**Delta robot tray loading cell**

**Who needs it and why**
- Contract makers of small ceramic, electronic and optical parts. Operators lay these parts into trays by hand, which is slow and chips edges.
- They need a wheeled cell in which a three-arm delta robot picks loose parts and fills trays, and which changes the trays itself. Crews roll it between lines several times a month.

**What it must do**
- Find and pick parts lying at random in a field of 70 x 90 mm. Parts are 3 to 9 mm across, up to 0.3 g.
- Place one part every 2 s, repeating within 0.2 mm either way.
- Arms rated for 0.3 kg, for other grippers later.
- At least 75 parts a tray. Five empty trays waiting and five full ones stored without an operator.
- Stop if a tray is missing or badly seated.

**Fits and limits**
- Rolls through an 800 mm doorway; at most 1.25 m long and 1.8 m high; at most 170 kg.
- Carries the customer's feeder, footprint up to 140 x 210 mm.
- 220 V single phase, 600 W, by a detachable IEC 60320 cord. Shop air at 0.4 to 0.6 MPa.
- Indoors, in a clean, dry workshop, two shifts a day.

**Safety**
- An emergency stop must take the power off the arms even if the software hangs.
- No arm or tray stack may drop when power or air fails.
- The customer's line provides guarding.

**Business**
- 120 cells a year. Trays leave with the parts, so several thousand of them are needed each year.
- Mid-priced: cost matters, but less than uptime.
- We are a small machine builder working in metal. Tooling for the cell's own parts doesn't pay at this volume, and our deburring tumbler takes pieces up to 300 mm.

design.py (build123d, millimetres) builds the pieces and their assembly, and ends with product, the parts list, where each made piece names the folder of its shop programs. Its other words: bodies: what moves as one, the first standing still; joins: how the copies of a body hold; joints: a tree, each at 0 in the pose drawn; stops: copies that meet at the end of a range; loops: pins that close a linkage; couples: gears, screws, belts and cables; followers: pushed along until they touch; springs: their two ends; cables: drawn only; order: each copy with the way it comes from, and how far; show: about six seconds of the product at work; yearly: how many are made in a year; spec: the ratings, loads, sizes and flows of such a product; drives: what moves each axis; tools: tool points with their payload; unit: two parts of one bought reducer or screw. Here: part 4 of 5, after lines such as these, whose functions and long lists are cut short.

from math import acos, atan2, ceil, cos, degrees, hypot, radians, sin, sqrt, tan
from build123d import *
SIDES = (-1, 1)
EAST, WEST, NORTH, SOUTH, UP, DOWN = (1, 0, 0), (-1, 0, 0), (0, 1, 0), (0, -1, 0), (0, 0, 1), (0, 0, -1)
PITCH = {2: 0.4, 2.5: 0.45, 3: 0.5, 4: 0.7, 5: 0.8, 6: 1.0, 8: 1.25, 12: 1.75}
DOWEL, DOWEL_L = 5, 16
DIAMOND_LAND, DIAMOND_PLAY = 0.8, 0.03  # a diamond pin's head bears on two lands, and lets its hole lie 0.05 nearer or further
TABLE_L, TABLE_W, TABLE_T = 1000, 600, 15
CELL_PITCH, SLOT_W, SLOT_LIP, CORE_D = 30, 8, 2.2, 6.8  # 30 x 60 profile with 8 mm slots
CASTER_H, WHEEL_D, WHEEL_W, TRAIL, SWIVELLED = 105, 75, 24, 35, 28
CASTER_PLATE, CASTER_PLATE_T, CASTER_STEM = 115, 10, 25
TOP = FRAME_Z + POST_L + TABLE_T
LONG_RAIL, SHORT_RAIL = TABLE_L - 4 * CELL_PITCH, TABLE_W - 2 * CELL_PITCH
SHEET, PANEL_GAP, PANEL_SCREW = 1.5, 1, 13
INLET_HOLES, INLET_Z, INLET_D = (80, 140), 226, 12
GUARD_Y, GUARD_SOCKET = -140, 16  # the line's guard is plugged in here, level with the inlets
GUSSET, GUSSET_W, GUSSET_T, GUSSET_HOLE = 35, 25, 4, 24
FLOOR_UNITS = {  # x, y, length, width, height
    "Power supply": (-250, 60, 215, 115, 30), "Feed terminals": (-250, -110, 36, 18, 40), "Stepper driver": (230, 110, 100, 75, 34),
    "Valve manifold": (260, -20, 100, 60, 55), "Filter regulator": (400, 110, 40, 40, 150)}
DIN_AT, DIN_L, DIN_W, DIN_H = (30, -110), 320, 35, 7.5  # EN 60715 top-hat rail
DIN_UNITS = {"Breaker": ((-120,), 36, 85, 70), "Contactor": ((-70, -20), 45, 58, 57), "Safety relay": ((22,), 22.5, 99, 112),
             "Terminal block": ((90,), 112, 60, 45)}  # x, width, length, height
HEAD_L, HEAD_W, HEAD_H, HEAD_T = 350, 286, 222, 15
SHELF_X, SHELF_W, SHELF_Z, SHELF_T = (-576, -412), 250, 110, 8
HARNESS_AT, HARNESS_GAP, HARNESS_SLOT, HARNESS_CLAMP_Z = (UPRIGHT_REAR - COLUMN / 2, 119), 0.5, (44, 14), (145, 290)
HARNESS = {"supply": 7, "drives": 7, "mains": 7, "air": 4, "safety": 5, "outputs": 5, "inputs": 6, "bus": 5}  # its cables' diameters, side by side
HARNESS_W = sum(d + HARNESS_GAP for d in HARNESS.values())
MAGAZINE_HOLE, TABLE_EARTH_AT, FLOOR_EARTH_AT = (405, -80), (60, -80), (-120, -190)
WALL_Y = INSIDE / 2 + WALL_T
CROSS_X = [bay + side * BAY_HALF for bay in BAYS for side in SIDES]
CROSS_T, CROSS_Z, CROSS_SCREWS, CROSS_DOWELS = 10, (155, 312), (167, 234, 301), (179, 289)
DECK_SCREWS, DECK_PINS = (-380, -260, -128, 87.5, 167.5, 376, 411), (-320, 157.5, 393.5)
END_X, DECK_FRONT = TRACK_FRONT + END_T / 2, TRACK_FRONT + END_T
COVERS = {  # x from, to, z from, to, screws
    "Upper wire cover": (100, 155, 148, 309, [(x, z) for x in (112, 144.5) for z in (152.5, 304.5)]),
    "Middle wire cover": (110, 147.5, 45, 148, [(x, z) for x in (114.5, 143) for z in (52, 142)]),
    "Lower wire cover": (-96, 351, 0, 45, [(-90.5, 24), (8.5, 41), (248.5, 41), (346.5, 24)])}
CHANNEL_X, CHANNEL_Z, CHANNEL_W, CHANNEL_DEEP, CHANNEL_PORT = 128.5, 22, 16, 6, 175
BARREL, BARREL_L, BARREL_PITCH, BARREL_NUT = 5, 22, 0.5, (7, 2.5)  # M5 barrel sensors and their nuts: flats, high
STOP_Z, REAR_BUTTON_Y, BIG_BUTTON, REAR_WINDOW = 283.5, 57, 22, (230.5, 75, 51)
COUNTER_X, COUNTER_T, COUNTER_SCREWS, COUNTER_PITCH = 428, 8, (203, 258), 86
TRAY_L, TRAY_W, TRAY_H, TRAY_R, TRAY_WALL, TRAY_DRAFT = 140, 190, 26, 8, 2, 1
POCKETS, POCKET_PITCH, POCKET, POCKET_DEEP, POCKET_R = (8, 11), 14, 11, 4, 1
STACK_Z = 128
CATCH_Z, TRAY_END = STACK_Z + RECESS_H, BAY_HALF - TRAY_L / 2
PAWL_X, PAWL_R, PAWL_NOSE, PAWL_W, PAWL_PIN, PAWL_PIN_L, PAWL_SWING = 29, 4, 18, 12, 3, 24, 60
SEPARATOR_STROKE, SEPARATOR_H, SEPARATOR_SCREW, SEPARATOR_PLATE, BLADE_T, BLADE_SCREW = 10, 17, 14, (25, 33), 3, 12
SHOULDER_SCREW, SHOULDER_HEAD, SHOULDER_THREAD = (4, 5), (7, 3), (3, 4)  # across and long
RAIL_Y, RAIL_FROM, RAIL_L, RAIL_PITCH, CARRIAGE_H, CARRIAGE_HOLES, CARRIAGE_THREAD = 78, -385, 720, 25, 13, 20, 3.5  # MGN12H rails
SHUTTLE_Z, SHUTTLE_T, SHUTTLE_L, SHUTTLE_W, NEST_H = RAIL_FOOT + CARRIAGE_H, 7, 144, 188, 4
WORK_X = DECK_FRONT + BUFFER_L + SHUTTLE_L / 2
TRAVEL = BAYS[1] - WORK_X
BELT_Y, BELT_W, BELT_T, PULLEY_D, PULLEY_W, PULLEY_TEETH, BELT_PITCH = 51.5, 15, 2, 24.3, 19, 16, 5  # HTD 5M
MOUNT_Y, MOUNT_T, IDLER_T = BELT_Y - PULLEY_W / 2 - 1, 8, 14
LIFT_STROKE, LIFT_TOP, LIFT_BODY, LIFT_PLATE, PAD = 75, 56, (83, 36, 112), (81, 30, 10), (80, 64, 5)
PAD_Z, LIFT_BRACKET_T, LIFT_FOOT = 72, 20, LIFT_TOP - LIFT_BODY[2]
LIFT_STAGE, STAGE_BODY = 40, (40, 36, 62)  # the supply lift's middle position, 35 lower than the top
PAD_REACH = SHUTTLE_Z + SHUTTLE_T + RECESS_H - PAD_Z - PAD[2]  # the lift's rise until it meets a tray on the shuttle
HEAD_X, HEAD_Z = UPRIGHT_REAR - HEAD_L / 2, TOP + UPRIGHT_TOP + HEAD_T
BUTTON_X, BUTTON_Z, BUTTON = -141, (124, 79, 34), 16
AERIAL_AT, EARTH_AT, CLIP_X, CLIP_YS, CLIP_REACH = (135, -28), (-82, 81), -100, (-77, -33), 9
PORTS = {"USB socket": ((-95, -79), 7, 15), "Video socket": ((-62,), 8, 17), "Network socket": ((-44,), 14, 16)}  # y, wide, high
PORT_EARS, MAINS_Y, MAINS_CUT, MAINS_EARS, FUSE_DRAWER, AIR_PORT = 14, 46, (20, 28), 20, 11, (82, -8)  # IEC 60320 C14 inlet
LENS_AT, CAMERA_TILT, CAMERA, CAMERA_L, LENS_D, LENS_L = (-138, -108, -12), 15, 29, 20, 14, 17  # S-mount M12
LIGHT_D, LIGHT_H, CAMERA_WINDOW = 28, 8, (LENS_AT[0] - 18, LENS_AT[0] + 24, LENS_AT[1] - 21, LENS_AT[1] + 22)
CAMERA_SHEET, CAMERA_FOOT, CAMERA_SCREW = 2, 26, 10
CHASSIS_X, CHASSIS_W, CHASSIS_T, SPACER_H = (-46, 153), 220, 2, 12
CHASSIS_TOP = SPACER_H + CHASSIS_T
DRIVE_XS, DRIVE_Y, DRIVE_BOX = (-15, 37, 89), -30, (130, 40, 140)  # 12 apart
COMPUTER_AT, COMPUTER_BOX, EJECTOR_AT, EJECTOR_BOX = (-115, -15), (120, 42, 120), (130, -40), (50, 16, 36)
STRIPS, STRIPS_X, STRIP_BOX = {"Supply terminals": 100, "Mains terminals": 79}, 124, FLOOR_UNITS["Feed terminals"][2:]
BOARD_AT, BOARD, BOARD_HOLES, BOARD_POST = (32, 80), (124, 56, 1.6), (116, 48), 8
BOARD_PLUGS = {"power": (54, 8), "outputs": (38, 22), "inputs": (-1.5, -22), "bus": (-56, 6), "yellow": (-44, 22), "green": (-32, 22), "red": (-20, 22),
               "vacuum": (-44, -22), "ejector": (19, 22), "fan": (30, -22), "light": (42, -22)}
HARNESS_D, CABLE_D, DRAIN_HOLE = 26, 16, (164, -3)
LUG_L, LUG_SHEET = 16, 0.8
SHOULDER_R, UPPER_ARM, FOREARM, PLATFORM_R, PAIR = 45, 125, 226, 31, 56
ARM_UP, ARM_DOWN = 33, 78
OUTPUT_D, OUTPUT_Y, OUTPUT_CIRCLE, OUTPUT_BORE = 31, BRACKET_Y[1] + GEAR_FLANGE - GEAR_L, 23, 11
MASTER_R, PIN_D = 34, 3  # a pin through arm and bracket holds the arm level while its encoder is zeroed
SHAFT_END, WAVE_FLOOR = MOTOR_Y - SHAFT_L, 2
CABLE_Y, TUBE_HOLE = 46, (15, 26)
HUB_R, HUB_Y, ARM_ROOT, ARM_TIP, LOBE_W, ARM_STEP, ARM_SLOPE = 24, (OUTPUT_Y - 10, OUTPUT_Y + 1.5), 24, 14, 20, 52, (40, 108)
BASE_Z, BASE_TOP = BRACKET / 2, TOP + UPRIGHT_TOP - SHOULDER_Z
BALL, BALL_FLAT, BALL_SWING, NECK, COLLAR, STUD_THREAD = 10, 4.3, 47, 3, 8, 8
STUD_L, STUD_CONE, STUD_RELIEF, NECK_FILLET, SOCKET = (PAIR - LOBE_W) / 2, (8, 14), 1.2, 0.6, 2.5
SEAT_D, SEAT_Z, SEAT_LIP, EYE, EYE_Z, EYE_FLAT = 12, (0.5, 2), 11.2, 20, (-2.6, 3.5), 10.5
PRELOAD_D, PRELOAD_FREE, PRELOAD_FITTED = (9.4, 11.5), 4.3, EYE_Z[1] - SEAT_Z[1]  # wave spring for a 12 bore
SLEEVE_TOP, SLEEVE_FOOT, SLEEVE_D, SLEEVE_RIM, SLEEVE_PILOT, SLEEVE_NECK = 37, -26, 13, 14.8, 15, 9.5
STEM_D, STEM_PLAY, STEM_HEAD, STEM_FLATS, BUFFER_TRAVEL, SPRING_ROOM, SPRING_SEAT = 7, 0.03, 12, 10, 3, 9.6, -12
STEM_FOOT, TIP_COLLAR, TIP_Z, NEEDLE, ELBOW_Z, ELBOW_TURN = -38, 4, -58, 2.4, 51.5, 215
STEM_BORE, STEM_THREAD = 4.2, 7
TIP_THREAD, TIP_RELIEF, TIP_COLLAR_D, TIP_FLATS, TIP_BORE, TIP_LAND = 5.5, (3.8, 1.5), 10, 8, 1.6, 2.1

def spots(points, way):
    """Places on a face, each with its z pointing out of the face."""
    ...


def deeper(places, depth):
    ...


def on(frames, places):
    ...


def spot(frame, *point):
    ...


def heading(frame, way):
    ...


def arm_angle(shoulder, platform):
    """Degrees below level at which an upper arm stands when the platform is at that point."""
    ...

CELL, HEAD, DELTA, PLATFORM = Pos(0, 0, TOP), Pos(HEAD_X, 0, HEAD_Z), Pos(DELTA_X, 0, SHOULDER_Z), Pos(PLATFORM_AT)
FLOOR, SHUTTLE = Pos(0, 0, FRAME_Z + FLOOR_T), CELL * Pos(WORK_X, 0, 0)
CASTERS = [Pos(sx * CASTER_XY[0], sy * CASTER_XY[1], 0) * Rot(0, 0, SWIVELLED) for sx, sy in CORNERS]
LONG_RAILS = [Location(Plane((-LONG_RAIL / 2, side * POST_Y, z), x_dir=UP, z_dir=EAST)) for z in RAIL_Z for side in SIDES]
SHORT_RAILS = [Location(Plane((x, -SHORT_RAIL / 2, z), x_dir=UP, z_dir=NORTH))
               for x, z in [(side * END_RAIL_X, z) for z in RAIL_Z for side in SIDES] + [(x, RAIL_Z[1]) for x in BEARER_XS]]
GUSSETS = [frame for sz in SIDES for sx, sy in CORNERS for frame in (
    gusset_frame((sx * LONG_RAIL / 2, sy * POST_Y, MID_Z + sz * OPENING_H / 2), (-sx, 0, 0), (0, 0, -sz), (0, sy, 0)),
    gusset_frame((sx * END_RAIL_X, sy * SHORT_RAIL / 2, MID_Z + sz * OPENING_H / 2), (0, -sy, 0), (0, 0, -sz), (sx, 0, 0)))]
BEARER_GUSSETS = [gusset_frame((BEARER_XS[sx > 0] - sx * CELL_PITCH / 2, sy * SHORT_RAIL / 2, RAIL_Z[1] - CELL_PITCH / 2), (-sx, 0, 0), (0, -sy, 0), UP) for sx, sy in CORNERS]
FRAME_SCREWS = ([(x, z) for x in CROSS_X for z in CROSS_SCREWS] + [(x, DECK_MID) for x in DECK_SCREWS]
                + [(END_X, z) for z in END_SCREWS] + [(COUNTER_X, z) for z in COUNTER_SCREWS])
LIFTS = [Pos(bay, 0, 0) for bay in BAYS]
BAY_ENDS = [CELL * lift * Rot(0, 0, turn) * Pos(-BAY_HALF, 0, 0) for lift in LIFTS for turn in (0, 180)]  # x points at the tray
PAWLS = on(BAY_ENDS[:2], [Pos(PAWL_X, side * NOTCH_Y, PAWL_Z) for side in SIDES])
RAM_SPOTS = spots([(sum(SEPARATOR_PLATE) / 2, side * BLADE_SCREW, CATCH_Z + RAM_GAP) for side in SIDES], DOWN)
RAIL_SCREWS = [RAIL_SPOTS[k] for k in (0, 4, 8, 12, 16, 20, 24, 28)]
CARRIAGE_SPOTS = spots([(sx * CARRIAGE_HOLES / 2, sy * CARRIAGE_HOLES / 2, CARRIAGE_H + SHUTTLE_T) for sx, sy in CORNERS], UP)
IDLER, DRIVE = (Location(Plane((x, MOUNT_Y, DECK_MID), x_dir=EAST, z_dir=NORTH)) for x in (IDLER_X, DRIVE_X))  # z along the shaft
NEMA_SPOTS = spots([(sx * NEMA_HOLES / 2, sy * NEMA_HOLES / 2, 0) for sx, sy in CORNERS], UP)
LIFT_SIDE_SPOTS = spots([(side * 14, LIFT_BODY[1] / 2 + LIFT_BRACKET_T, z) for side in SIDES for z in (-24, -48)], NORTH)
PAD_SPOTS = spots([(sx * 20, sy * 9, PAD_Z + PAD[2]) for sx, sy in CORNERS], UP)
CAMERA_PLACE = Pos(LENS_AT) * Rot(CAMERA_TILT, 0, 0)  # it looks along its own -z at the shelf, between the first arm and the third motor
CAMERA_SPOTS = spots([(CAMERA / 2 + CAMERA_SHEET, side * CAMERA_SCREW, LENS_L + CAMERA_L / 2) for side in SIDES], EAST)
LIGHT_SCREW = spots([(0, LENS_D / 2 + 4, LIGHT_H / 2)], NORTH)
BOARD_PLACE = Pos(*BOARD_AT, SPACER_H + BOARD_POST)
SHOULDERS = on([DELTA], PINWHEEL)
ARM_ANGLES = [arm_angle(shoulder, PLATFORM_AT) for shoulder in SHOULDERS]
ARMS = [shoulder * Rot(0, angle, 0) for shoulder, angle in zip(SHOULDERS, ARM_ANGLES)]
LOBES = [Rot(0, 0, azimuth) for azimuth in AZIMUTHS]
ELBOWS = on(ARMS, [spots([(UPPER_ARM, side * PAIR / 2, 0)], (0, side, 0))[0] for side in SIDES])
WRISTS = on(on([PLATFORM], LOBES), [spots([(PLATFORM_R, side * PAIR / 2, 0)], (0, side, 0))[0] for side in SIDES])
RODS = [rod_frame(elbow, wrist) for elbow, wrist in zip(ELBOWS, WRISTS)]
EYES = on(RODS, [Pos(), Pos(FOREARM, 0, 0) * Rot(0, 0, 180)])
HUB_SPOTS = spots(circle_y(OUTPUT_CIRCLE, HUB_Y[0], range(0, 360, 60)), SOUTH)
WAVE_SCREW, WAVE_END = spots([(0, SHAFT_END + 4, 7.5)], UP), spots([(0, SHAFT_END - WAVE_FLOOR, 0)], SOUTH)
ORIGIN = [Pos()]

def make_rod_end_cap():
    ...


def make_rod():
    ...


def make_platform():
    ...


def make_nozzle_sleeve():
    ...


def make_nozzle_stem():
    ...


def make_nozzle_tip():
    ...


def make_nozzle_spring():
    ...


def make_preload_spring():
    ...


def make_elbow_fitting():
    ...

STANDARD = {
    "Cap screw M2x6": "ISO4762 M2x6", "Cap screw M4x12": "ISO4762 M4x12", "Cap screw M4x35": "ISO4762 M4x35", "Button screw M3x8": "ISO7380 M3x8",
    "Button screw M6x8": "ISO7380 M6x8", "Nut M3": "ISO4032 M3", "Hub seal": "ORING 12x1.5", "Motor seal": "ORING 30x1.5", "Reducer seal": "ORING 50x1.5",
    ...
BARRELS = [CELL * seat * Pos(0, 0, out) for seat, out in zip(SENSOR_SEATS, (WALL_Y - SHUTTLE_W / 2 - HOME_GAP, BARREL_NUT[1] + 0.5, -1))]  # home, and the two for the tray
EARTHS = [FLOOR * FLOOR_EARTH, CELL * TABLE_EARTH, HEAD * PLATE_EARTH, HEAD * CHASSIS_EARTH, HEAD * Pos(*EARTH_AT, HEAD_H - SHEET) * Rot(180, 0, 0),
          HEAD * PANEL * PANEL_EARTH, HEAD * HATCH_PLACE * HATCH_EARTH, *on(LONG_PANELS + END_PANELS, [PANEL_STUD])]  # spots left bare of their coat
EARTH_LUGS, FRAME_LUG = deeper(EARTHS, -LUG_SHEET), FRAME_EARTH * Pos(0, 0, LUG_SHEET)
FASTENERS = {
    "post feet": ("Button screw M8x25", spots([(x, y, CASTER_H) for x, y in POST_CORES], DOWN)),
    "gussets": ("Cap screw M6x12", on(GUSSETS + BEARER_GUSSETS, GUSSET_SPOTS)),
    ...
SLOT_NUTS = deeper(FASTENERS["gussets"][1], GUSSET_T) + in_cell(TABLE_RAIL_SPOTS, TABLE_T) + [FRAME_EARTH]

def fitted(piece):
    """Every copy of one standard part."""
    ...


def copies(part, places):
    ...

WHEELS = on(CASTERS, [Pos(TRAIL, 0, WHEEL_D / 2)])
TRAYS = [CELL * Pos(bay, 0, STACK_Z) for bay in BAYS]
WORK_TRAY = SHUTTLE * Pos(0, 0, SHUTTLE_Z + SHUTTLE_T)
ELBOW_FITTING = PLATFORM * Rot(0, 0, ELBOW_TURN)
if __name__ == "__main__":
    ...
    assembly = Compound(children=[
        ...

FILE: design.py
        *copies(make_preload_spring(), deeper(EYES, -SEAT_Z[1])),  # Preload spring
        *copies(make_rod_end_cap(), EYES),  # Rod end cap
        *copies(make_rod(), RODS),  # Rod
        PLATFORM * make_platform(),  # Platform-1
        PLATFORM * make_nozzle_sleeve(),  # Nozzle sleeve-1
        PLATFORM * make_nozzle_stem(),  # Nozzle stem-1
        PLATFORM * make_nozzle_tip(),  # Nozzle tip-1
        PLATFORM * Pos(0, 0, SLEEVE_FOOT - BUFFER_TRAVEL) * make_nozzle_spring(),  # Nozzle spring-1
        ELBOW_FITTING * make_elbow_fitting(),  # Elbow fitting-1

        *fitted("Cap screw M2x6"),  # Cap screw M2x6
        *fitted("Cap screw M2x10"),  # Cap screw M2x10
        *fitted("Cap screw M2x16"),  # Cap screw M2x16
        *fitted("Cap screw M3x6"),  # Cap screw M3x6
        *fitted("Cap screw M3x8"),  # Cap screw M3x8
        *fitted("Cap screw M3x12"),  # Cap screw M3x12
        *fitted("Cap screw M3x16"),  # Cap screw M3x16
        *fitted("Cap screw M4x10"),  # Cap screw M4x10
        *fitted("Cap screw M4x12"),  # Cap screw M4x12
        *fitted("Cap screw M4x16"),  # Cap screw M4x16
        *fitted("Cap screw M4x20"),  # Cap screw M4x20
        *fitted("Cap screw M4x25"),  # Cap screw M4x25
        *fitted("Cap screw M4x30"),  # Cap screw M4x30
        *fitted("Cap screw M4x35"),  # Cap screw M4x35
        *fitted("Cap screw M5x20"),  # Cap screw M5x20
        *fitted("Cap screw M5x25"),  # Cap screw M5x25
        *fitted("Cap screw M5x30"),  # Cap screw M5x30
        *fitted("Cap screw M6x12"),  # Cap screw M6x12
        *fitted("Cap screw M6x16"),  # Cap screw M6x16
        *fitted("Cap screw M6x20"),  # Cap screw M6x20
        *fitted("Cap screw M6x50"),  # Cap screw M6x50
        *fitted("Cap screw M6x90"),  # Cap screw M6x90
        *fitted("Cap screw M8x25"),  # Cap screw M8x25
        *fitted("Button screw M2.5x6"),  # Button screw M2.5x6
        *fitted("Button screw M3x6"),  # Button screw M3x6
        *fitted("Button screw M3x8"),  # Button screw M3x8
        *fitted("Button screw M4x6"),  # Button screw M4x6
        *fitted("Button screw M4x8"),  # Button screw M4x8
        *fitted("Button screw M4x20"),  # Button screw M4x20
        *fitted("Button screw M5x8"),  # Button screw M5x8
        *fitted("Button screw M6x8"),  # Button screw M6x8
        *fitted("Button screw M8x25"),  # Button screw M8x25
        *fitted("Flat screw M3x8"),  # Flat screw M3x8
        *fitted("Flat screw M4x12"),  # Flat screw M4x12
        *fitted("Flat screw M4x16"),  # Flat screw M4x16
        *fitted("Set screw M3x4"),  # Set screw M3x4
        *fitted("Nut M3"),  # Nut M3
        *fitted("Nut M4"),  # Nut M4
        *fitted("Thin nut M6"),  # Thin nut M6
        *fitted("Thin nut M10"),  # Thin nut M10
        *fitted("Thin nut M12"),  # Thin nut M12
        *fitted("Clinch nut M3"),  # Clinch nut M3
        *fitted("Clinch nut M4"),  # Clinch nut M4
        *fitted("Dowel 3x24"),  # Dowel 3x24
        *fitted("Dowel 3x10"),  # Dowel 3x10
        *fitted("Dowel 5x16"),  # Dowel 5x16
        *fitted("Diamond pin 3x10"),  # Diamond pin 3x10
        *fitted("Diamond pin 5x16"),  # Diamond pin 5x16
        *fitted("Standoff"),  # Standoff
        *fitted("Clinch stud"),  # Clinch stud
        *fitted("Hub seal"),  # Hub seal
        *fitted("Motor seal"),  # Motor seal
        *fitted("Reducer seal"),  # Reducer seal
    ])


# ---------------------------------------------------------------- product

def numbered(piece, count, first=1):
    return [f"{piece}-{k}" for k in range(first, first + count)]


def named(*jobs):
    """The names of the copies that do these jobs."""
    names = []
    for job in jobs:
        kind, places = FASTENERS[job]
        before = list(FASTENERS)[:list(FASTENERS).index(job)]
        names += numbered(kind, len(places), 1 + sum(len(FASTENERS[other][1]) for other in before if FASTENERS[other][0] == kind))
    return names


def xyz(vector):
    return [round(v, 5) + 0.0 for v in vector]


def put(names, way, travel):
    return {"put": [names] if isinstance(names, str) else names, "from": xyz(way), "travel": travel}


def fasten(*jobs):
    """Steps that put in the standard parts of these jobs, each along its own axis."""
    steps = []
    for job in jobs:
        kind, places = FASTENERS[job]
        size = STANDARD[kind].split()[1]
        travel = 12 if "nut" in kind.lower() else float(size.split("x")[1]) + 8
        steps += [put(name, heading(place, UP), travel) for name, place in zip(named(job), places)]
    return steps


def pins_of(joint, number=""):
    """The round dowels and the diamond pins of a level joint go in from above."""
    return put(named(*[f"{joint} {job} {number}".strip() for job in ("dowels", "diamonds")]), UP, DOWEL_L)


def up_through_cabinet(name, side=SOUTH):
    return [{"put": [name], "path": [[0, 0, -220], xyz(Vector(side) * TABLE_W)]}]


def from_below(job, side=SOUTH):
    """Screws that go up into the table."""
    return [step for name in named(job) for step in up_through_cabinet(name, side)]


def earth_steps(k):
    out = heading(EARTHS[k - 1], UP)
    return [put(f"Lock washer-{k}", out, 12), put(f"Earth lug-{k}", out, 12), *fasten(f"earth {k}")]


def slot_nut_step(k):
    nut = SLOT_NUTS[k]
    return put(f"Slot nut-{k + 1}", heading(nut, UP), 8) | {"turn": {"at": xyz(nut.position), "axis": xyz(heading(nut, UP)), "angle": 90}}


def rail_steps(name, frame, length, way, travel, more=()):
    """A rail gets its gussets aside; it then goes between posts or rails that already hold their slot nuts, and is screwed to them at once."""
    aside, nuts, screws, along = [put(name, UP, 10), *more], [], [], heading(frame, UP)
    for k, gusset in enumerate(GUSSETS + BEARER_GUSSETS):
        x, y, z = spot(frame.inverse(), *gusset.position)
        if abs(x) < CELL_PITCH + 1 and abs(y) < CELL_PITCH / 2 + 1 and round(z) in (0, length):
            own, other = sorted((2 * k, 2 * k + 1), key=lambda n: abs(heading(SLOT_NUTS[n], UP).dot(along)))
            screw = {n: {"put": [named("gussets")[n]], "path": [xyz(heading(SLOT_NUTS[n], UP) * 32), xyz(heading(gusset, UP) * 80)]} for n in (own, other)}
            aside += [slot_nut_step(own), put(f"Gusset-{k + 1}", heading(SLOT_NUTS[own], UP), 20), screw[own]]
            nuts.append(slot_nut_step(other))
            screws.append(screw[other])
    return nuts + group(name.lower(), aside, way, travel) + screws


def studded(k, sheet):
    """A sheet with its earth stud and lug."""
    return [put(sheet, UP, 10), put(named(f"stud {k}"), heading(EARTHS[k - 1], DOWN), 12), *earth_steps(k)]


def group(name, steps, way, travel):
    return [{"group": name, "steps": steps}, put("@" + name, way, travel)]


def made(material, finish, **more):
    return {"material": material, "finish": finish, **more}


def bought(name, grams, finish, threads=(), **more):
    return {"bought": name, "grams": grams, "finish": finish, **({"threads": list(threads)} if threads else {}), **more}


def threads(places, d, depth, male=False, pitch=None):
    return [{"male": male, "d": d, "pitch": pitch or PITCH[d], "from": xyz(place.position), "to": xyz(spot(place, 0, 0, -depth))} for place in places]


def hinge(name, on_body, moves, frame, way, **more):
    return {"name": name, "type": "hinge", "on": on_body, "moves": moves, "at": xyz(frame.position), "axis": xyz(heading(frame, way)), **more}


def slide(name, on_body, moves, frame, way, travel, **more):
    return {**hinge(name, on_body, moves, frame, way, range=[0, travel], **more), "type": "slide"}


def ball(frame):
    return {"type": "ball", "at": xyz(frame.position), "axis": xyz(heading(frame, UP))}


def way(frame, *points, body="frame"):
    """Points (x, y, z, direction) of a cable, given in a frame."""
    return [[body, xyz(spot(frame, x, y, z)), xyz(heading(frame, toward).normalized())] for x, y, z, toward in points]


def cable(d, *ways, finish="black rubber"):
    return {"d": d, "finish": finish, "through": [point for points in ways for point in points]}


def reversed_way(points):
    return [[body, at, [-v + 0.0 for v in toward]] for body, at, toward in points[::-1]]


def lane(name):
    """Where a cable lies in the harness."""
    before = list(HARNESS.values())[:list(HARNESS).index(name)]
    return HARNESS_AT[0] - HARNESS_W / 2 + sum(d + HARNESS_GAP for d in before) + (HARNESS[name] + HARNESS_GAP) / 2


def through_table(x):
    return way(CELL, (x, -HARNESS_AT[1], 20, DOWN), (x, -HARNESS_AT[1], -40, DOWN))


def harness(name, source, approach, load, **more):
    """A cable from inside the head, down under the cover on the near upright and through the table."""
    x = lane(name) - HEAD_X
    down = way(HEAD, *approach, (x, -HARNESS_AT[1], 60, DOWN), (x, -HARNESS_AT[1], -HEAD_T - 3, DOWN))
    return cable(HARNESS[name], reversed_way(source), down, through_table(lane(name)), load, **more)


def floor_port(name, dx, dy=0):
    """Down onto the top of a unit on the cabinet's floor."""
    if name in DIN_UNITS:
        xs, _, _, height = DIN_UNITS[name]
        x, y, z = DIN_AT[0] + xs[0], DIN_AT[1], height * 0.7
    else:
        x, y, _, _, z = FLOOR_UNITS[name]
    return way(FLOOR, (x + dx, y + dy, z + 60, DOWN), (x + dx, y + dy, z, DOWN))


def link(d, source, load, finish="black rubber"):
    return cable(d, reversed_way(source), load, finish=finish)


def head_port(x, y, z):
    return way(HEAD, (x, y, z + 12, DOWN), (x, y, z, DOWN))


def drive_port(k, socket):
    y = {"motor": -55, "encoder": -43, "safety in": -31, "mains": -18, "supply": 8, "safety out": 22, "bus in": 38, "bus out": 54}[socket]
    return head_port(DRIVE_XS[k] + 4, DRIVE_Y + y, CHASSIS_TOP + DRIVE_BOX[2])


def computer_port(k):
    return head_port(COMPUTER_AT[0] + 14 * (k % 2) - 3, COMPUTER_AT[1] + 50 - 20 * (k // 2), COMPUTER_BOX[2])


def strip_port(name, k):
    return head_port(STRIPS_X + 6 * (k // 2 - 2.5), STRIPS[name + " terminals"] + 9 * (k % 2) - 4.5, CHASSIS_TOP + STRIP_BOX[2])


def ejector_port(k):
    return head_port(EJECTOR_AT[0], EJECTOR_AT[1] + 9 * (k - 2), CHASSIS_TOP + EJECTOR_BOX[2])


def board_port(plug):
    x, y, _ = spot(BOARD_PLACE, *BOARD_PLUGS[plug], 0)
    return way(HEAD, (x, y, 45, DOWN), (x, y, SPACER_H + BOARD_POST + BOARD[2], DOWN))


def back_of(place, depth):
    """Out of the back of something that sits in a panel."""
    return way(place, (0, 0, -depth, DOWN))


def into_lug(k):
    return way(EARTH_LUGS[k], (LUG_L, 0, 2, WEST))


def through_clips(dx):
    return way(HEAD, *[(CLIP_X + CLIP_REACH + dx, y + 6 * side, HEAD_H - SHEET - 5.2, NORTH) for y, side in zip(CLIP_YS, SIDES)])


def earth_lead(source, k, *via):
    return cable(2.5, reversed_way(source), *via, into_lug(k), finish=EARTH_LEAD)


def motor_cables(k):
    shoulder, up = SHOULDERS[k], BASE_TOP + HEAD_T
    power = way(shoulder, (0, 58, 28, SOUTH), (0, CABLE_Y - 3, 43, UP), (0, CABLE_Y - 3, up + 10, UP))
    encoder = way(shoulder, (0, 96, 36, UP), (0, 96, 44, UP), (0, 76, 58, SOUTH), (0, CABLE_Y + 4, 74, UP), (0, CABLE_Y + 4, up + 10, UP))
    return [cable(d, points, way(HEAD * Pos(*tuple(spot(HEAD.inverse(), *points[-1][1]))[:2], 0), (0, 0, 130, UP)),
                  way(HEAD, (DRIVE_XS[k] - 16, DRIVE_Y + y, 186 + 6 * k, EAST)), drive_port(k, socket))
            for d, points, socket, y in ((4.5, power, "motor", -55), (3.5, encoder, "encoder", -43))]


def from_rear(k):
    """Down behind the supply bay, beside the stepper and through the table."""
    row, (x, y, _) = MAGAZINE_HOLE[0] + 4.5 * (k - 3.5), spot(Pos(*MAGAZINE_HOLE, 0) * Rot(0, 0, (180, 135, 225, 90, 270, 45, 315, 0)[k]), 8, 0, 0)
    return way(CELL, (row, -51, 100, DOWN), (row, -51, 52, DOWN), (x, y, 4, DOWN), (x, y, -40, DOWN))


def terminal(k):
    return floor_port("Terminal block", 8 * (k // 2) - 44, (-26, 26)[k % 2])


def wall_channel(dx, *start):
    """From the inner separator down the near wall's channel and through the table."""
    x, y, z, down = CHANNEL_X - 20, MAGAZINE_HOLE[1], CHANNEL_Z + 1 - dx, CHANNEL_X + dx
    groove = CHANNEL_DEEP - WALL_Y - 2.2
    return way(CELL, *start, (down, -88, CHANNEL_PORT + 4, SOUTH), (down, groove, CHANNEL_PORT - 10, DOWN), (down, groove, z + 11 + dx, DOWN),
               (x + 8, groove, z, WEST), (x - 2, -96, z, NORTH), (x + dx, y, 2, DOWN), (x + dx, y, -40, DOWN))


def along_far_wall(k, *start):
    """From a sensor down between the far wall and the far upright, and through the table."""
    x = HARNESS_AT[0] - 5 * k
    return way(BARRELS[k], (0, 0, -BARREL_L, DOWN)) + way(CELL, *start, (x - 20, HARNESS_AT[1], 40 - 10 * k, EAST), (x, HARNESS_AT[1], 4, DOWN), (x, HARNESS_AT[1], -40, DOWN))


def tool_at(x, y, z):
    """The shoulders' moves that bring the nozzle's tip to a point over the table."""
    return {f"shoulder {k}": round(arm_angle(shoulder, (x, y, TOP + z - TIP_Z)) - angle, 2) for k, (shoulder, angle) in enumerate(zip(SHOULDERS, ARM_ANGLES), 1)}


def pick_and_place(part, column, row):
    pocket = (WORK_X + (column - (POCKETS[0] - 1) / 2) * POCKET_PITCH, (row - (POCKETS[1] - 1) / 2) * POCKET_PITCH)
    stations = [(*part, 150), (*part, SHELF_Z + 2), (*part, 150), (*pocket, 150), (*pocket, SHUTTLE_Z + SHUTTLE_T + TRAY_H + 1), (*pocket, 150)]
    return [{"move": tool_at(*station), "seconds": seconds} for station, seconds in zip(stations, (0.4, 0.2, 0.2, 0.4, 0.2, 0.2))]


def stacking(lift, pawls):
    """The full tray on its way up into the output stack."""
    return {"lift 1": lift, "work tray": lift - PAD_REACH, **{f"pawl {k}": pawls for k in range(1, 5)}}


def rod_steps(k):
    """A rod with its ends, balls and seats is built aside, where the preload holds both studs in line; they are then screwed home."""
    steps = [put(f"Rod-{k + 1}", UP, 10)]
    for end, stud in ((2 * k, ELBOWS[k]), (2 * k + 1, WRISTS[k])):
        out, n, (outer, inner) = heading(EYES[end], UP), end + 1, numbered("Seat ring", 2, 2 * end + 1)
        steps += [put(f"Rod end-{n}", heading(EYES[end], WEST), 15), put(inner, out, 8), put(f"Ball stud-{n}", heading(stud, UP), 35), put(outer, out, 8),
                  put(f"Preload spring-{n}", out, 8), put(f"Rod end cap-{n}", out, 8), *fasten(f"cap {n}")]
    path = [xyz(heading(ELBOWS[k], UP) * 10), xyz(heading(SHOULDERS[k // 2], EAST) * 30)] + [[-25, 0, -45], [0, -TABLE_W / 2 - 100, 0]] * (k == 2)  # the third comes under the near upright's brace
    return [{"group": f"rod {k + 1}", "steps": steps}, {"put": [f"@rod {k + 1}"], "path": path}]


def shoulder_steps(k):
    shaft, n = heading(SHOULDERS[k], NORTH), k + 1
    motor = [put([f"Servo-{n}", f"Servo rotor-{n}"], UP, 10), put(named(f"motor seal {n}"), -shaft, 30), put(f"Motor flange-{n}", -shaft, 30), *fasten(f"servo {n}"),
             put(f"Wave generator-{n}", -shaft, 25), *fasten(f"shaft end {n}", f"wave generator {n}")]
    arm = [put(f"Upper arm-{n}", UP, 10), *fasten(f"hub seal {n}")]
    return group(f"shoulder {n}", [put(f"Motor bracket-{n}", UP, 10), put([f"Reducer case-{n}", f"Flexspline-{n}"], shaft, 35), *fasten(f"gear dowel {n}", f"reducer seal {n}"),
                                   *group(f"motor {n}", motor, shaft, 30), *fasten(f"gear {n}"), *group(f"arm {n}", arm, -shaft, 25), *fasten(f"hub {n}"), pins_of("bracket", n)], DOWN, 10) + fasten(f"bracket {n}")


def wall_screws(wall, *xs):
    """A wall's screws into the piece that stands at these places."""
    return [step for step, (x, z) in zip(fasten(f"{wall} wall"), FRAME_SCREWS) if x in xs]


def bay_end_steps(k):
    end, n = BAY_ENDS[k], k + 1
    inward = heading(end, EAST)
    steps = [put(f"Cross plate-{n}", UP, 10), put(named(f"guide dowels {n}", f"guide diamonds {n}"), inward, 10), put(numbered("Stack guide", 2, 2 * k + 1), inward, 10), *fasten(f"guides {n}")]
    if k < 2:
        steps += [*group(f"pawls {n}", [put(f"Pawl block-{n}", UP, 10), put(numbered("Pawl", 2, 2 * k + 1), UP, 15), *fasten(f"pawl pins {n}")], inward, 45), *fasten(f"pawl block {n}")]
    else:
        m = k - 1
        steps += [put([f"Separator cylinder-{m}", f"Separator ram-{m}"], DOWN, 40), put(f"Separator blade-{m}", DOWN, 25), put(numbered("Shoulder screw", 2, 4 * m - 3), DOWN, 15),
                  put(f"Blade rest-{m}", DOWN, 25), *fasten(f"separator {m}"), put(numbered("Shoulder screw", 2, 4 * m - 1), UP, 15)]
    return group(f"bay end {n}", steps, SOUTH, 210) + wall_screws("far", CROSS_X[k])


def barrel_steps(k, name):
    """A barrel sensor goes in from behind, and is locked between its two nuts."""
    sight = heading(BARRELS[k], UP)
    return [put(name, -sight, BARREL_L), put(f"Sensor nut-{2 * k + 1}", sight, BARREL_L), put(f"Sensor nut-{2 * k + 2}", -sight, BARREL_L)]


def wall_steps(side, wall):
    k, inward = 1 + (side > 0), (0, -side, 0)
    steps = [put(f"{wall.title()} wall-1", UP, 10), put([f"Corner strip-{k}", *numbered("Side guide", 2, 2 * k - 1)], inward, 15), *fasten(f"{wall} strip", f"{wall} side guides")]
    if wall == "near":
        steps += [put("Sensor block-1", inward, 10), *fasten("sensor block"), put("Empty sensor-1", inward, 10), *fasten("empty sensor")]
    else:
        steps += barrel_steps(1, "Tray sensor-1")
    return group(f"{wall} wall", steps + fasten(f"{wall} dowels", f"{wall} diamonds"), (0, side, 0), 30)


AL, AL_HARD, AL_SHEET, AL_PROFILE, STEEL = "aluminium 6061-T6", "aluminium 7075-T6", "aluminium 5052-H32", "aluminium 6063-T6", "steel DC01"
GREY, GREY_PAINT, BLUE, CLEAR_COAT, BLACK = "#747474 anodised", "#747474 paint", "#2f55d4 anodised", "aluminium", "black plastic"
MADE = {
    **{name: made(AL_PROFILE, CLEAR_COAT) for name in ("Post", "Long rail", "Short rail")},
    **{name: made(AL, CLEAR_COAT) for name in ("Caster plate", "Table")}, "Floor": made("mild steel S235", "zinc steel"),
    **{name: made(STEEL, "#f6f5f0 paint") for name in ("Long panel", "Front panel", "Rear panel")},
    **{name: made(AL, GREY) for name in ("Near wall", "Far wall", "Track end", "Cross plate", "Corner strip", "Counter plate", "Stack guide", "Lift bracket",
                                         "Shelf leg", "Shelf", "Fence", "Riser", "Upright", "Head plate", "Stop block", "Idler block", "Motor plate", "Side guide", "Sensor block")},
    **{name: made(AL_SHEET, GREY) for name in (*COVERS, "Lid", "Camera bracket", "Sensor plate", "Harness cover")},
    **{name: made(STEEL, GREY_PAINT) for name in ("Rear cover", "Hood", "Button side", "Fan side", "Service cover", "Port panel")},
    **{name: made(AL, "#1c1c1c anodised") for name in ("Deck", "Shuttle", "Belt spacer", "Belt clamp", "Pawl block", "Lift pad", "Motor flange", "Blade rest")},
    **{name: made(AL, BLUE) for name in ("Delta base", "Motor bracket", "Rod end cap")},
    **{name: made(AL_HARD, BLUE) for name in ("Upper arm", "Platform", "Rod end")},
    "Rod": made(AL, "#a81c1c anodised"), "Chassis": made("galvanised steel DX51D", "zinc steel"), "IO board": made("FR4", "green plastic"),
    "Pawl": made("acetal (POM)", BLACK), "Separator blade": made("stainless steel 304", "stainless steel"),
    "Tray": made("ABS", "#e2e2e2 plastic"), "Black tray": made("ABS", BLACK, folder="tray"),
    "Ball stud": made("stainless steel 420", "stainless steel", threads=threads([Pos(0, 0, -STUD_L - STUD_RELIEF)], 4, STUD_THREAD - STUD_RELIEF, male=True)),
    "Seat ring": made("acetal (POM)", BLACK), "Nozzle spring": made("stainless steel 304", "stainless steel"),
    "Nozzle sleeve": made("phosphor bronze", "blackened steel"),
    "Nozzle stem": made("stainless steel 420", "blackened steel", threads=threads(spots([(0, 0, STEM_FOOT)], DOWN), 5, STEM_THREAD)),
    "Nozzle tip": made("alloy steel 42CrMo4", "blackened steel", threads=threads([Pos(0, 0, STEM_FOOT + TIP_THREAD)], 5, TIP_THREAD - TIP_RELIEF[1], male=True))}
MADE["Upper arm"]["threads"] = threads(spots([(UPPER_ARM, LOBE_W / 2, 0)], NORTH), 4, LOBE_W)
MADE["Platform"]["threads"] = threads(on(LOBES, spots([(PLATFORM_R, LOBE_W / 2, 0)], NORTH)), 4, LOBE_W)

CASTER = "swivel castor 75 mm with side brake, 80 kg, M12 x 25 stem"
SERVO_MOTOR = "AC servo motor 100 W 220 V 0.32 N m 3000 rpm, 5000 rpm at most, 40 mm flange, 24 V brake, shaft oil seal, 17-bit multi-turn absolute encoder with battery"
REDUCER = "strain wave reducer size 14, 50:1, with crossed roller bearing"
STEPPER = "closed-loop stepper motor NEMA 17, 24 V 2 A, 0.7 N m"
LIFT, SEPARATOR = "guided air cylinder 20 x 75, double acting, with throttles, holding valves with hand release, and position switches", "twin-rod air cylinder 10 x 10, spring extended, with position switches"
SUPPLY_LIFT = f"guided three-position air cylinder, stages 25 x {LIFT_STAGE} and 20 x {LIFT_STROKE}, double acting, with throttles, holding valves with hand release, and position switches"
GUIDE_RAIL, IDLER_UNIT, SWITCH = "linear guide MGN12H, rail 720", "idler pulley HTD 5M 16 teeth with ball bearings", "digital vacuum switch 24 V with panel frame"
BOUGHT = {
    "Caster stem": bought(CASTER, 110, "zinc steel", threads([Pos(0, 0, CASTER_H + CASTER_STEM)], 12, CASTER_STEM, male=True)),
    "Caster fork": bought(CASTER, 220, "zinc steel"), "Caster wheel": bought(CASTER, 120, "black rubber", material="PA6"),
    "Gusset": bought("die-cast gusset 35 x 35 for 30 mm profile, with panel thread", 25, "aluminium", threads([Pos(PANEL_SCREW, PANEL_SCREW, GUSSET_W / 2)], 5, GUSSET_T), material="aluminium A380"),

    "Slot nut": bought("hammer nut M6 for 8 mm slot, serrated to bite through the anodising", 3, "zinc steel", threads([Pos(0, 0, -0.5)], 6, 4.9)),
    "Power supply": bought("power supply 220 V to 24 V 200 W", 660, "aluminium"),
    "Stepper driver": bought("closed-loop stepper driver 24 V 3 A, EtherCAT", 280, BLACK),
    "Valve manifold": bought("valve manifold, three 5/3 solenoid valves with vented centre and one 5/2, 24 V 1 W", 560, "aluminium"),
    "Filter regulator": bought("air filter regulator G1/4, 0.05 to 0.7 MPa, with pressure switch and 24 V dump valve", 300, "grey plastic"),
    "Top hat rail": bought("top-hat rail EN 60715 35 x 7.5", 80, "zinc steel"), "Breaker": bought("two-pole circuit breaker C6, 250 V", 220, "white plastic"),
    "Contactor": bought("three-pole contactor 250 V 9 A with mirror contact, coil 24 V 3 W", 220, "grey plastic"), "Safety relay": bought("two-channel safety relay 24 V 2 W, three safety contacts and a signal contact", 180, "yellow plastic"),
    "Terminal block": bought("row of spring terminals for top-hat rail, 54 poles and earth, 24 V 6 A", 350, "grey plastic"),
    "Supply terminals": bought("spring distribution block, two poles of six ways, 24 V 10 A", 35, "grey plastic"),
    **{name: bought("spring terminal block, four live poles and earth, 250 V 10 A", 45, "grey plastic") for name in ("Mains terminals", "Feed terminals")},
    **{name: bought(f"snap-in cable grommet for a {d} mm hole", 2, "black rubber", material="rubber EPDM")
       for name, d in (("Inlet grommet", INLET_D), ("Cable grommet", CABLE_D), ("Harness grommet", HARNESS_D))},
    "Slot grommet": bought("oblong snap-in cable grommet 58 x 14", 4, "black rubber", material="rubber EPDM"),
    "Harness clamp": bought("self-adhesive flat cable clamp 50 mm", 6, BLACK, material="PA6"), "Loom clip": bought("cable clip 8 mm for an M3 screw", 1, BLACK, material="PA6"),
    "Earth lug": bought("crimp ring terminal M4", 1, "tin", material="copper"), "Lock washer": bought("serrated lock washer DIN 6798 A 4.3", 0.2, "zinc steel"),
    "Frame lug": bought("crimp ring terminal M6", 1, "tin", material="copper"), "Frame washer": bought("serrated lock washer DIN 6798 A 6.4", 0.4, "zinc steel"),
    "Preload spring": bought(f"crest-to-crest wave spring for a {SEAT_D} mm bore, free height {PRELOAD_FREE}, 20 N at {PRELOAD_FITTED}, 7 N/mm", 0.2, "stainless steel"),
    "Tray counter": bought("pulse counter with display, 24 V 1 W", 60, "#6e6e6e plastic"),
    **{name: bought(f"{colour} push button {d} mm, 24 V" + ", lit" * (d == BUTTON), 20, finish, threads(ORIGIN, d, 14, male=True, pitch=1)) for name, colour, d, finish in (
        ("Load button", "black", BIG_BUTTON, BLACK), ("Reset button", "white", BIG_BUTTON, "white plastic"), ("Yellow button", "yellow", BUTTON, "#f0f070 plastic"),
        ("Green button", "green", BUTTON, "#60e060 plastic"), ("Red button", "red", BUTTON, "#f05050 plastic"))},
    "Stop button": bought("emergency stop button 22 mm, two break contacts 24 V", 45, "#c01c1c plastic", threads(ORIGIN, BIG_BUTTON, 14, male=True, pitch=1)),
    "Large button nut": bought("panel nut M22x1", 6, "zinc steel", threads(ORIGIN, BIG_BUTTON, 4, pitch=1)),
    "Button nut": bought("panel nut M16x1", 4, "zinc steel", threads(ORIGIN, BUTTON, 4, pitch=1)),
    "Guard socket": bought("four-pole panel socket M16x1 for a screwed plug, 24 V", 20, "chrome", threads(ORIGIN, GUARD_SOCKET, 14, male=True, pitch=1)),
    "Full sensor": bought("flat diffuse photoelectric sensor 24 V 15 mA, side view, self-adhesive", 3, "#f01010 plastic"),
    "Empty sensor": bought("diffuse photoelectric sensor 24 V 15 mA, side view, 50 mm", 6, BLACK),
    **{name: bought(f"{kind}, M5x0.5 barrel, 24 V 10 mA", 3, "stainless steel", threads(ORIGIN, BARREL, BARREL_L, male=True, pitch=BARREL_PITCH)) for name, kind in (
        ("Home sensor", "inductive proximity sensor, 3 mm on steel and aluminium"), ("Tray sensor", "photoelectric sensor with background suppression at 12 mm, 1 mm spot"))},
    "Sensor nut": bought("sensor nut M5x0.5", 0.4, "stainless steel", threads([Pos(0, 0, BARREL_NUT[1])], BARREL, BARREL_NUT[1], pitch=BARREL_PITCH)),
    "Shoulder screw": bought("socket shoulder screw 4 x 5, M3", 1.5, "stainless steel", threads(ORIGIN, *SHOULDER_THREAD, male=True)),
    "Separator cylinder": bought(SEPARATOR, 85, "#2a2a2a anodised"),
    "Separator ram": bought(SEPARATOR, 25, "#2a2a2a anodised", threads(RAM_SPOTS, 3, 8)),
    **{f"Diamond pin {d}x{length}": bought(f"diamond dowel pin {d} x {length}, hardened and ground, shank s6, head {d - DIAMOND_PLAY:g} with two lands", grams, "steel")
       for d, length, grams in ((PIN_D, 10, 0.5), (DOWEL, DOWEL_L, 2))},
    "Guide rail": bought(GUIDE_RAIL, 470, "steel"), "Carriage": bought(GUIDE_RAIL, 54, "steel", threads(deeper(CARRIAGE_SPOTS, SHUTTLE_T), 3, CARRIAGE_THREAD)),
    "Belt": bought("open toothed belt HTD 5M, 15 wide, 1630 long", 90, "black rubber", material="rubber CR"),
    "Buffer": bought("rubber buffer 10 x 5 with M4 stud", 2, "black rubber", threads(ORIGIN, 4, 8, male=True)),
    "Idler sleeve": bought(IDLER_UNIT, 12, "steel"), "Idler pulley": bought(IDLER_UNIT, 18, "aluminium"),
    "Stepper": bought(STEPPER, 460, BLACK, threads(deeper(NEMA_SPOTS, MOUNT_T), 3, 5)), "Stepper rotor": bought(STEPPER, 90, "steel"),
    "Drive pulley": bought("toothed pulley HTD 5M 16 teeth, bore 5", 22, "aluminium", threads(spots([(-PULLEY_D / 2, 0, 10)], WEST), 3, PULLEY_D / 2 - 2.5)),
    **{name: bought(unit, grams, "aluminium", threads(deeper(LIFT_SIDE_SPOTS, LIFT_BRACKET_T), 5, 12)) for name, unit, grams in (("Lift cylinder", LIFT, 720), ("Supply cylinder", SUPPLY_LIFT, 950))},
    **{name: bought(unit, 430, "steel", threads(deeper(PAD_SPOTS, PAD[2]), 4, 9)) for name, unit in (("Lift ram", LIFT), ("Supply ram", SUPPLY_LIFT))},
    **{name: bought(f"panel {name.lower()}", 15, finish, threads(spots([(0, side * PORT_EARS, 0) for side in SIDES], UP), 2.5, 6))
       for name, finish in zip(PORTS, (BLACK, BLACK, "zinc steel"))},
    "Mains inlet": bought("appliance inlet IEC 60320 C14 with mains filter in a steel can, 250 V 6 A, and two T6.3 A fuses", 90, BLACK),
    "Mains plug": bought("mains cord with IEC 60320 C13 plug", 50, BLACK, material="PVC"),
    "Air fitting": bought("bulkhead push-in fitting for 4 mm tube, M10x1", 10, "chrome", threads(ORIGIN, 10, 10, male=True, pitch=1)),
    "Aerial socket": bought("bulkhead aerial socket M6", 5, "steel", threads(ORIGIN, 6, 10, male=True)),
    "Vacuum switch frame": bought(SWITCH, 6, "#c8c8c8 plastic", material="acetal (POM)"), "Vacuum switch": bought(SWITCH, 40, BLACK),
    "Fan": bought("fan 60 x 15, 24 V 2 W", 45, BLACK), "Spacer": bought("spacer 8 x 4.3 x 12", 1, "aluminium"),
    "Servo drive": bought("servo drive 220 V 100 W, 1.1 A rated, 3.3 A peak, EtherCAT, with two-channel safe torque off (STO) and separate 24 V inputs for logic and brake", 800, "#3a3a3a plastic"),
    "Computer": bought("vision and motion computer 24 V 40 W, EtherCAT master", 900, "#3a3a3a anodised"),
    "Ejector": bought("vacuum ejector with filter, supply and blow-off valves 24 V 1 W", 70, "grey plastic"),
    "Camera": bought("industrial camera 6 megapixels, 1/1.8 inch, USB 3, 5 V 3 W, S-mount, with 8 mm lens", 45, BLACK, threads(deeper(CAMERA_SPOTS, CAMERA_SHEET), 3, 5)),
    "Ring light": bought("LED ring light 28 mm, 24 V 3 W", 15, BLACK, threads(deeper(LIGHT_SCREW, LENS_D / 2 + 4 - LIGHT_D / 2), 3, (LIGHT_D - LENS_D) / 2 - 0.1)),
    "Servo": bought(SERVO_MOTOR, 560, "#262626 paint"), "Servo rotor": bought(SERVO_MOTOR, 110, "steel", threads(deeper(WAVE_END, WAVE_FLOOR), 3, 8)),
    "Reducer case": bought(REDUCER, 360, "blackened steel"),
    "Flexspline": bought(REDUCER, 100, "steel", threads(deeper(HUB_SPOTS, OUTPUT_Y - HUB_Y[0]), 4, 8)),
    "Wave generator": bought(REDUCER, 60, "steel", threads(deeper(WAVE_SCREW, -0.5), 3, 4)),
    "Elbow fitting": bought("push-in elbow M5 for 4 mm tube", 4, "#d8d8d8 plastic", threads([Pos(0, 0, SLEEVE_TOP)], 5, 4, male=True))}

THREE, SIX = range(1, 4), range(1, 7)
LIFT_UNITS = {1: ["Lift cylinder-1", "Lift ram-1"], 2: ["Supply cylinder-1", "Supply ram-1"]}
BODIES = {
    "frame": ["Table-1"],
    **{f"arm {k}": [f"Upper arm-{k}", f"Flexspline-{k}", *named(f"hub {k}", f"hub seal {k}"), f"Ball stud-{4 * k - 3}", f"Ball stud-{4 * k - 1}"] for k in THREE},
    **{f"rotor {k}": [f"Servo rotor-{k}", f"Wave generator-{k}", *named(f"wave generator {k}", f"shaft end {k}")] for k in THREE},
    **{f"rod {k}": [f"Rod-{k}", *[name for piece in ("Rod end", "Rod end cap", "Preload spring") for name in numbered(piece, 2, 2 * k - 1)], *numbered("Seat ring", 4, 4 * k - 3),
                    *named(f"cap {2 * k - 1}", f"cap {2 * k}")] for k in SIX},
    "platform": ["Platform-1", "Nozzle sleeve-1", *named("nozzle"), *[f"Ball stud-{2 * k}" for k in SIX]],
    "nozzle": ["Nozzle stem-1", "Nozzle tip-1", "Elbow fitting-1"],
    "shuttle": ["Shuttle-1", *numbered("Carriage", 2), "Belt spacer-1", "Belt clamp-1", *named("carriages", "belt clamp")], "work tray": ["Black tray-1"],
    "drive pulley": ["Stepper rotor-1", "Drive pulley-1", *named("drive pulley")], "idler": ["Idler pulley-1"],
    **{f"lift {k}": [LIFT_UNITS[k][1], f"Lift pad-{k}", *named(f"lift {k} pad")] for k in (1, 2)},
    **{f"separator {k}": [f"Separator ram-{k}", f"Separator blade-{k}", *numbered("Shoulder screw", 2, 4 * k - 3)] for k in (1, 2)},
    **{f"pawl {k}": [f"Pawl-{k}"] for k in range(1, 5)},
    **{f"stack {k}": [f"Tray-{k}"] for k in (1, 2)},
    **{f"{part} {k}": [f"Caster {part}-{k}"] for k in range(1, 5) for part in ("fork", "wheel")}}

JOINTS = [
    *[hinge(f"shoulder {k}", "frame", f"arm {k}", shoulder, NORTH, range=[round(-ARM_UP - angle, 1), round(ARM_DOWN - angle, 1)])
      for k, shoulder, angle in zip(THREE, SHOULDERS, ARM_ANGLES)],
    *[hinge(f"servo {k}", "frame", f"rotor {k}", shoulder * Pos(0, 40, 0), NORTH) for k, shoulder in zip(THREE, SHOULDERS)],
    *[{"name": f"elbow {k}", "on": f"arm {(k + 1) // 2}", "moves": f"rod {k}", **ball(elbow), "range": [-BALL_SWING, BALL_SWING]} for k, elbow in zip(SIX, ELBOWS)],
    {"name": "wrist", "on": "rod 1", "moves": "platform", **ball(WRISTS[0]), "range": [-BALL_SWING, BALL_SWING]},
    slide("nozzle buffer", "platform", "nozzle", PLATFORM, UP, BUFFER_TRAVEL),
    slide("shuttle", "frame", "shuttle", SHUTTLE * Pos(0, 0, SHUTTLE_Z), EAST, TRAVEL),
    hinge("drive pulley", "frame", "drive pulley", CELL * DRIVE, UP), hinge("idler", "frame", "idler", CELL * IDLER, UP),
    *[slide(f"lift {k}", "frame", f"lift {k}", CELL * lift, UP, LIFT_STROKE) for k, lift in enumerate(LIFTS, 1)],
    *[slide(f"separator {k}", "frame", f"separator {k}", end * Pos(0, 0, CATCH_Z + 7.5), WEST, SEPARATOR_STROKE) for k, end in enumerate(BAY_ENDS[2:], 1)],
    *[hinge(f"pawl {k}", "frame", f"pawl {k}", pawl, SOUTH, range=[0, PAWL_SWING], after={"lift 1": LIFT_STROKE}) for k, pawl in enumerate(PAWLS, 1)],
    *[slide(f"stack {k}", "frame", f"stack {k}", tray, UP, CROSS_Z[1] - STACK_Z - TRAY_H, lifts_off=True) for k, tray in enumerate(TRAYS, 1)],
    slide("work tray", "shuttle", "work tray", WORK_TRAY, UP, LIFT_STROKE - PAD_REACH, comes_out=True),
    *[hinge(f"swivel {k}", "frame", f"fork {k}", caster * Pos(0, 0, 88), UP) for k, caster in enumerate(CASTERS, 1)],
    *[hinge(f"wheel {k}", f"fork {k}", f"wheel {k}", wheel, NORTH) for k, wheel in enumerate(WHEELS, 1)]]

DIN_COPIES = [copy for name, (xs, *_) in DIN_UNITS.items() for copy in numbered(name, len(xs))]
TABLE_GROMMETS = [*numbered("Slot grommet", 2), *numbered("Harness grommet", 2)]
HEAD_GROMMETS = [*numbered("Cable grommet", 3), "Slot grommet-3"]
FRAME_EARTH_STEPS = [{"put": [name], "path": [[0, 20, 0], [0, 0, 720]]} for name in ("Frame washer-1", "Frame lug-1", *named("frame earth"))]
CABINET_ORDER = [
    put(numbered("Post", 4), UP, 10), put(numbered("Caster plate", 4), DOWN, 10), *fasten("post feet"),
    *[step for k, rail in enumerate(LONG_RAILS) for step in rail_steps(f"Long rail-{k + 1}", rail, LONG_RAIL, (0, SIDES[k % 2], 0), 40, [slot_nut_step(len(SLOT_NUTS) - 1)] * (k == 0))],
    *[step for k, rail in enumerate(SHORT_RAILS[:4]) for step in rail_steps(f"Short rail-{k + 1}", rail, SHORT_RAIL, (SIDES[k % 2], 0, 0), 40)],
    *[put([f"Caster {part}-{k}" for part in ("stem", "fork", "wheel")], DOWN, 30) for k in range(1, 5)],
    put("Floor-1", UP, 720), *fasten("floor", "caster nuts"), *earth_steps(1), *FRAME_EARTH_STEPS,
    put([f"{name}-1" for name in (*FLOOR_UNITS, "Top hat rail")], UP, 720), *fasten("floor units", "top-hat rail"), put(DIN_COPIES, UP, 720),
    *[step for k, rail in enumerate(SHORT_RAILS[4:], 5) for step in rail_steps(f"Short rail-{k}", rail, SHORT_RAIL, UP, 70)],
    *[slot_nut_step(k) for k in range(len(named("gussets")), len(SLOT_NUTS) - 1)],
    put("Table-1", UP, 20), *fasten("table posts", "table rails"), put(TABLE_GROMMETS, UP, 20),
    *up_through_cabinet("Lock washer-2"), *up_through_cabinet("Earth lug-2"), *from_below("earth 2")]

LATE_RAIL_SCREWS = len(RAIL_SCREWS) + 2  # those of the far rail beyond the shuttle, which aligns it
MAGAZINE_ORDER = [
    *group("magazine", [  # it is built on the far wall, whose dowels take each piece before that piece's screws go in
        *wall_steps(1, "far"),
        *group("track", [
            put("Deck-1", UP, 10), *[put([f"Guide rail-{k}", f"Carriage-{k}"], UP, 10) for k in (1, 2)], *fasten("rails")[:LATE_RAIL_SCREWS],
            *group("stop", [put("Stop block-1", UP, 10), put("Buffer-2", WEST, 10)], UP, 10), *fasten("stop block"),
            *group("idler", [put("Idler block-1", UP, 10), put(["Idler sleeve-1", "Idler pulley-1"], NORTH, 10), *fasten("idler")], DOWN, 35), *fasten("idler block"),
            *group("belt drive", [put("Motor plate-1", UP, 10), put(["Stepper-1", "Stepper rotor-1"], SOUTH, 30), *fasten("stepper"), put("Drive pulley-1", NORTH, 20), *fasten("drive pulley")], DOWN, 45),
            *fasten("motor plate"), put("Belt clamp-1", UP, 15), {"put": ["Belt-1"], "in_place": "threaded"}, put("Belt spacer-1", UP, 10), put("Shuttle-1", UP, 10),
            *fasten("carriages", "belt clamp"), *fasten("rails")[LATE_RAIL_SCREWS:]], SOUTH, 20),
        *wall_screws("far", *DECK_SCREWS),
        *group("track end", [put("Track end-1", UP, 10), put("Buffer-1", EAST, 10), *barrel_steps(2, "Tray sensor-2")], SOUTH, 210), *wall_screws("far", END_X),
        *[step for k in range(4) for step in bay_end_steps(k)],
        *group("counter", [put("Counter plate-1", UP, 10), put("Tray counter-1", EAST, 10), *fasten("counter")], EAST, 30), *wall_screws("far", COUNTER_X),
        *wall_steps(-1, "near"), *fasten("near wall"),
        *group("home sensor", [put("Sensor plate-1", UP, 10), *barrel_steps(0, "Home sensor-1")], NORTH, 20), *fasten("sensor plate"), put("Full sensor-1", SOUTH, 15),
        *[put([f"{name}-{k}" for name in COVERS], (0, side, 0), 10) for k, side in enumerate(SIDES, 1)], *fasten("near wire covers", "far wire covers"),
        *group("rear cover", [put("Rear cover-1", UP, 10), *fasten("rear nuts"), put(["Load button-1", "Stop button-1", "Reset button-1"], EAST, 45), put(numbered("Large button nut", 3), WEST, 45)], EAST, 70),
        *fasten("rear cover"), put("Lid-1", UP, 10), *fasten("lid")], UP, 90),
    *from_below("wall feet"),
    *[step for k, unit in LIFT_UNITS.items() for step in (
        {"group": f"lift {k}", "steps": [put(unit, UP, 10), put(f"Lift bracket-{k}", NORTH, 10), *fasten(f"lift {k} body")]}, *up_through_cabinet(f"@lift {k}"))],
    *from_below("lift feet"), put(numbered("Lift pad", 2), UP, 250), *fasten("lift 1 pad", "lift 2 pad"),
    put(numbered("Shelf leg", 2), UP, 10), *from_below("leg feet", WEST), put("Shelf-1", UP, 25), *fasten("shelf"), put("Fence-1", UP, 10), *fasten("fence")]

HEAD_ORDER = [
    pins_of("riser"), put(numbered("Riser", 2), UP, 70), pins_of("upright"),
    {"group": "near upright", "steps": [put("Upright-1", UP, 10), put(numbered("Harness clamp", 2), NORTH, 10), put("Harness cover-1", NORTH, 20), *fasten("harness cover")]},
    {"put": ["@near upright"], "path": [[0, 0, 10], [0, -40, 0]]}, put("Upright-2", UP, 260), *from_below("uprights"), pins_of("head"),
    put("Head plate-1", UP, 20), *fasten("head plate"), put(HEAD_GROMMETS, UP, 20), *earth_steps(3),
    *group("delta", [put("Delta base-1", UP, 10), *[step for k in range(3) for step in shoulder_steps(k)], put(named("base diamond"), UP, DOWEL_L)], DOWN, 15), *fasten("delta base"),
    *rod_steps(0),
    *group("platform", [put("Platform-1", UP, 10), put("Nozzle sleeve-1", UP, 45), *fasten("nozzle"), put("Nozzle spring-1", DOWN, 25), put("Nozzle stem-1", DOWN, 80),
                        put("Elbow fitting-1", UP, 10), put("Nozzle tip-1", DOWN, 10)], heading(WRISTS[0], DOWN), 12),
    *[step for k in range(1, 6) for step in rod_steps(k)],
    {"group": "camera", "steps": [put("Camera bracket-1", UP, 10), put("Camera-1", WEST, 10), *fasten("camera"), put("Ring light-1", heading(CAMERA_PLACE, DOWN), 15), *fasten("ring light")]},
    {"put": ["@camera"], "path": [xyz(heading(CAMERA_PLACE, DOWN) * 30), [0, 0, -16], [0, -70, 0]]}, *fasten("camera bracket"),
    put(numbered("Spacer", 4), UP, 10), *group("chassis", [put("Chassis-1", UP, 10), put(named("standoffs"), DOWN, 10), *fasten("chassis nuts")], UP, 10), *fasten("chassis"), *earth_steps(4),
    put([*numbered("Servo drive", 3), *[f"{name}-1" for name in ("Computer", "Ejector", "IO board", *STRIPS)]], UP, 10), *fasten("computer", "chassis units", "board"),
    *group("head cover", [
        put("Hood-1", UP, 10), *fasten("panel nuts"),
        *group("button side", [put("Button side-1", UP, 10), *fasten("cover nuts")[::2]], SOUTH, 40),
        *group("fan side", [put("Fan side-1", UP, 10), *fasten("cover nuts")[1::2], *fasten("window nuts")], NORTH, 40),
        put(["Yellow button-1", "Green button-1", "Red button-1"], SOUTH, 30), put(numbered("Button nut", 3), NORTH, 30),
        put(["Vacuum switch frame-1", "Vacuum switch-1"], SOUTH, 30), put("Aerial socket-1", UP, 15), *fasten("aerial nut", "earth stud"), *earth_steps(5),
        *fasten("clips"), put(numbered("Loom clip", 2), DOWN, 12), *fasten("clip nuts"),
        *group("ports", [*studded(6, "Port panel-1"), *fasten("inlet nuts"),
                         put([*numbered("USB socket", 2), "Video socket-1", "Network socket-1"], WEST, 10), put(["Mains inlet-1", "Air fitting-1"], EAST, 30),
                         *fasten("sockets", "mains inlet", "air nut")], EAST, 30), *fasten("port panel")], UP, 230),
    *fasten("head cover"),
    *group("service cover", [*studded(7, "Service cover-1"), put("Fan-1", SOUTH, 20), *fasten("fan", "fan nuts")], NORTH, 30), *fasten("service cover"), put("Mains plug-1", EAST, 20)]

CABINET_PANELS = {"Long panel-1": SOUTH, "Long panel-2": NORTH, "Front panel-1": WEST, "Rear panel-1": EAST}
GUARD_STEPS = [put("Guard socket-1", EAST, 30), put("Button nut-4", WEST, 30)]
LAST_ORDER = [
    *[step for k, (name, out) in enumerate(CABINET_PANELS.items(), 8) for step in group(name.lower(), studded(k, name) + GUARD_STEPS * (name == "Rear panel-1"), out, 15)], *fasten("panels"),
    put(numbered("Inlet grommet", 2), EAST, 10), put("Black tray-1", UP, 45), put(numbered("Tray", 2), UP, 190)]

# Supply rails:
#   220 V AC, 2.9 A: fused inlet with its filter > mains terminals > harness > feed terminals > breaker C6 > power supply, and > two contactors in series > harness > mains terminals
#     > each servo drive (1.1 A rated, 3.3 A peak). The filter's line side is shut in its earthed can; every cable in the cell lies on its load side.
#   24 V DC, 6.3 of 8.8 A: power supply > safety relay, contactor coils and dump valve (0.4 A); > safety relay > harness > each servo drive's STO and brake inputs (1 A in all);
#     > the third pole of both contactors > stepper driver (2 A); > harness > supply terminals > computer and its camera (1.7 A), IO board (0.7 A) and each servo drive's logic (0.5 A in all).
#   5 V DC, 0.06 A at most: the IO board's own regulator, for its controller and line driver.
#   Air, set to 0.4 MPa: rear panel > filter regulator and dump valve > valve manifold (output lift, both stages of the supply lift, separators), and > harness > ejector > nozzle and vacuum switch.
#   The ejector exhausts by the port panel's fitting. The rear panel's second grommet is for a feeder's lead.
#   Each lift's two ports have holding valves, each opened by the air that drives the other port; the supply lift's second stage has one port, whose holding valve is opened by a tube of its own.
#   Without power the lifts' valves vent these lines, and without air the lines are empty, so in both cases the holding valves shut and the lift stands.
# Each servo's winding and brake hang on its own drive by the 4.5 cable, its encoder by the 3.5 cable; the stepper and its encoder hang on the stepper driver.
# The stop button and the line's guard each have a contact in both channels of the safety relay. These are joined in series in the terminal block; the guard's are plugged into the rear panel.
# Either of the two opens the relay. Its first contact feeds one contactor and the drives' STO 1, its second the other contactor and STO 2, its third the brakes and the dump valve;
# one four-core cable takes both STO channels, the brakes' 24 V and their return from drive to drive. So a stop takes the arms' torque off and closes their brakes by wire, whatever the drives' links hold
# or the computer does; the stepper loses its power, the separators close, and the relay's signal contact tells the IO board. The reset button closes it again, through both contactors' mirror contacts.
# EtherCAT runs from the computer through the three servo drives and down the harness to the stepper driver; RS-485 joins only the computer and the IO board.
# The computer also has the camera, the sockets and the aerial.
# Each cable has a plug of its own on the IO board. Through the terminal block, its output plug switches the four cylinder valves and pulses the counter; its input plug reads the stop signal,
# the load button, the pressure switch, the full and empty sensors, both lifts down (which frees the shuttle), a lift up, the supply lift in the middle, the separators open and shut,
# and the two tray sensors. These look at the foot of the tray's skirt near opposite corners, and the robot places only while both see it: a tray that is missing, or stands on a peg, stops the cycle.
# To take a tray, the supply lift raises the stack, the separators open, the lift comes down onto its second stage and stands, the separators close in the next tray's windows, and it goes on down.
# The home sensor reaches through the far wall's window to the shuttle's edge, and hangs on the stepper driver's home input.
# Earth goes from the inlet to the mains terminals, and on to the port panel, the hood, the service cover, the chassis and the head plate; by the mains cable and the feed terminals to the terminal block,
# and on to the floor, the table, each panel, and the frame, whose serrated slot nuts bond its profiles.
# The hood's leads part at the board, the computer, the ejector and the mains terminals, behind the service cover.
TUBE, EARTH_LEAD = "#dfe6ea plastic", "#7aa81c plastic"
ROD_TIES = way(RODS[5], (120, 0, 5.5, WEST), (60, 0, 5.5, WEST), body="rod 6")
ARM_TIES = way(ARMS[2], (92, 4, 11, WEST), (70, 4, 15, (-1, 0, 1)), body="arm 3")
WRIST_LOOP = way(ELBOW_FITTING, (72, -2, 33, (3, -2, -1)), body="nozzle") + way(RODS[5], (181, -7, 37, (-2, -1, -1)), body="rod 6")  # 158 long, for a span of 141 at most
ELBOW_LOOP = way(RODS[5], (16, -14, 5, (-4, -1, -1)), body="rod 6") + way(ARMS[2], (133, 16, 8, (-3, -3, 2)), body="arm 3")  # 128 long, for 97
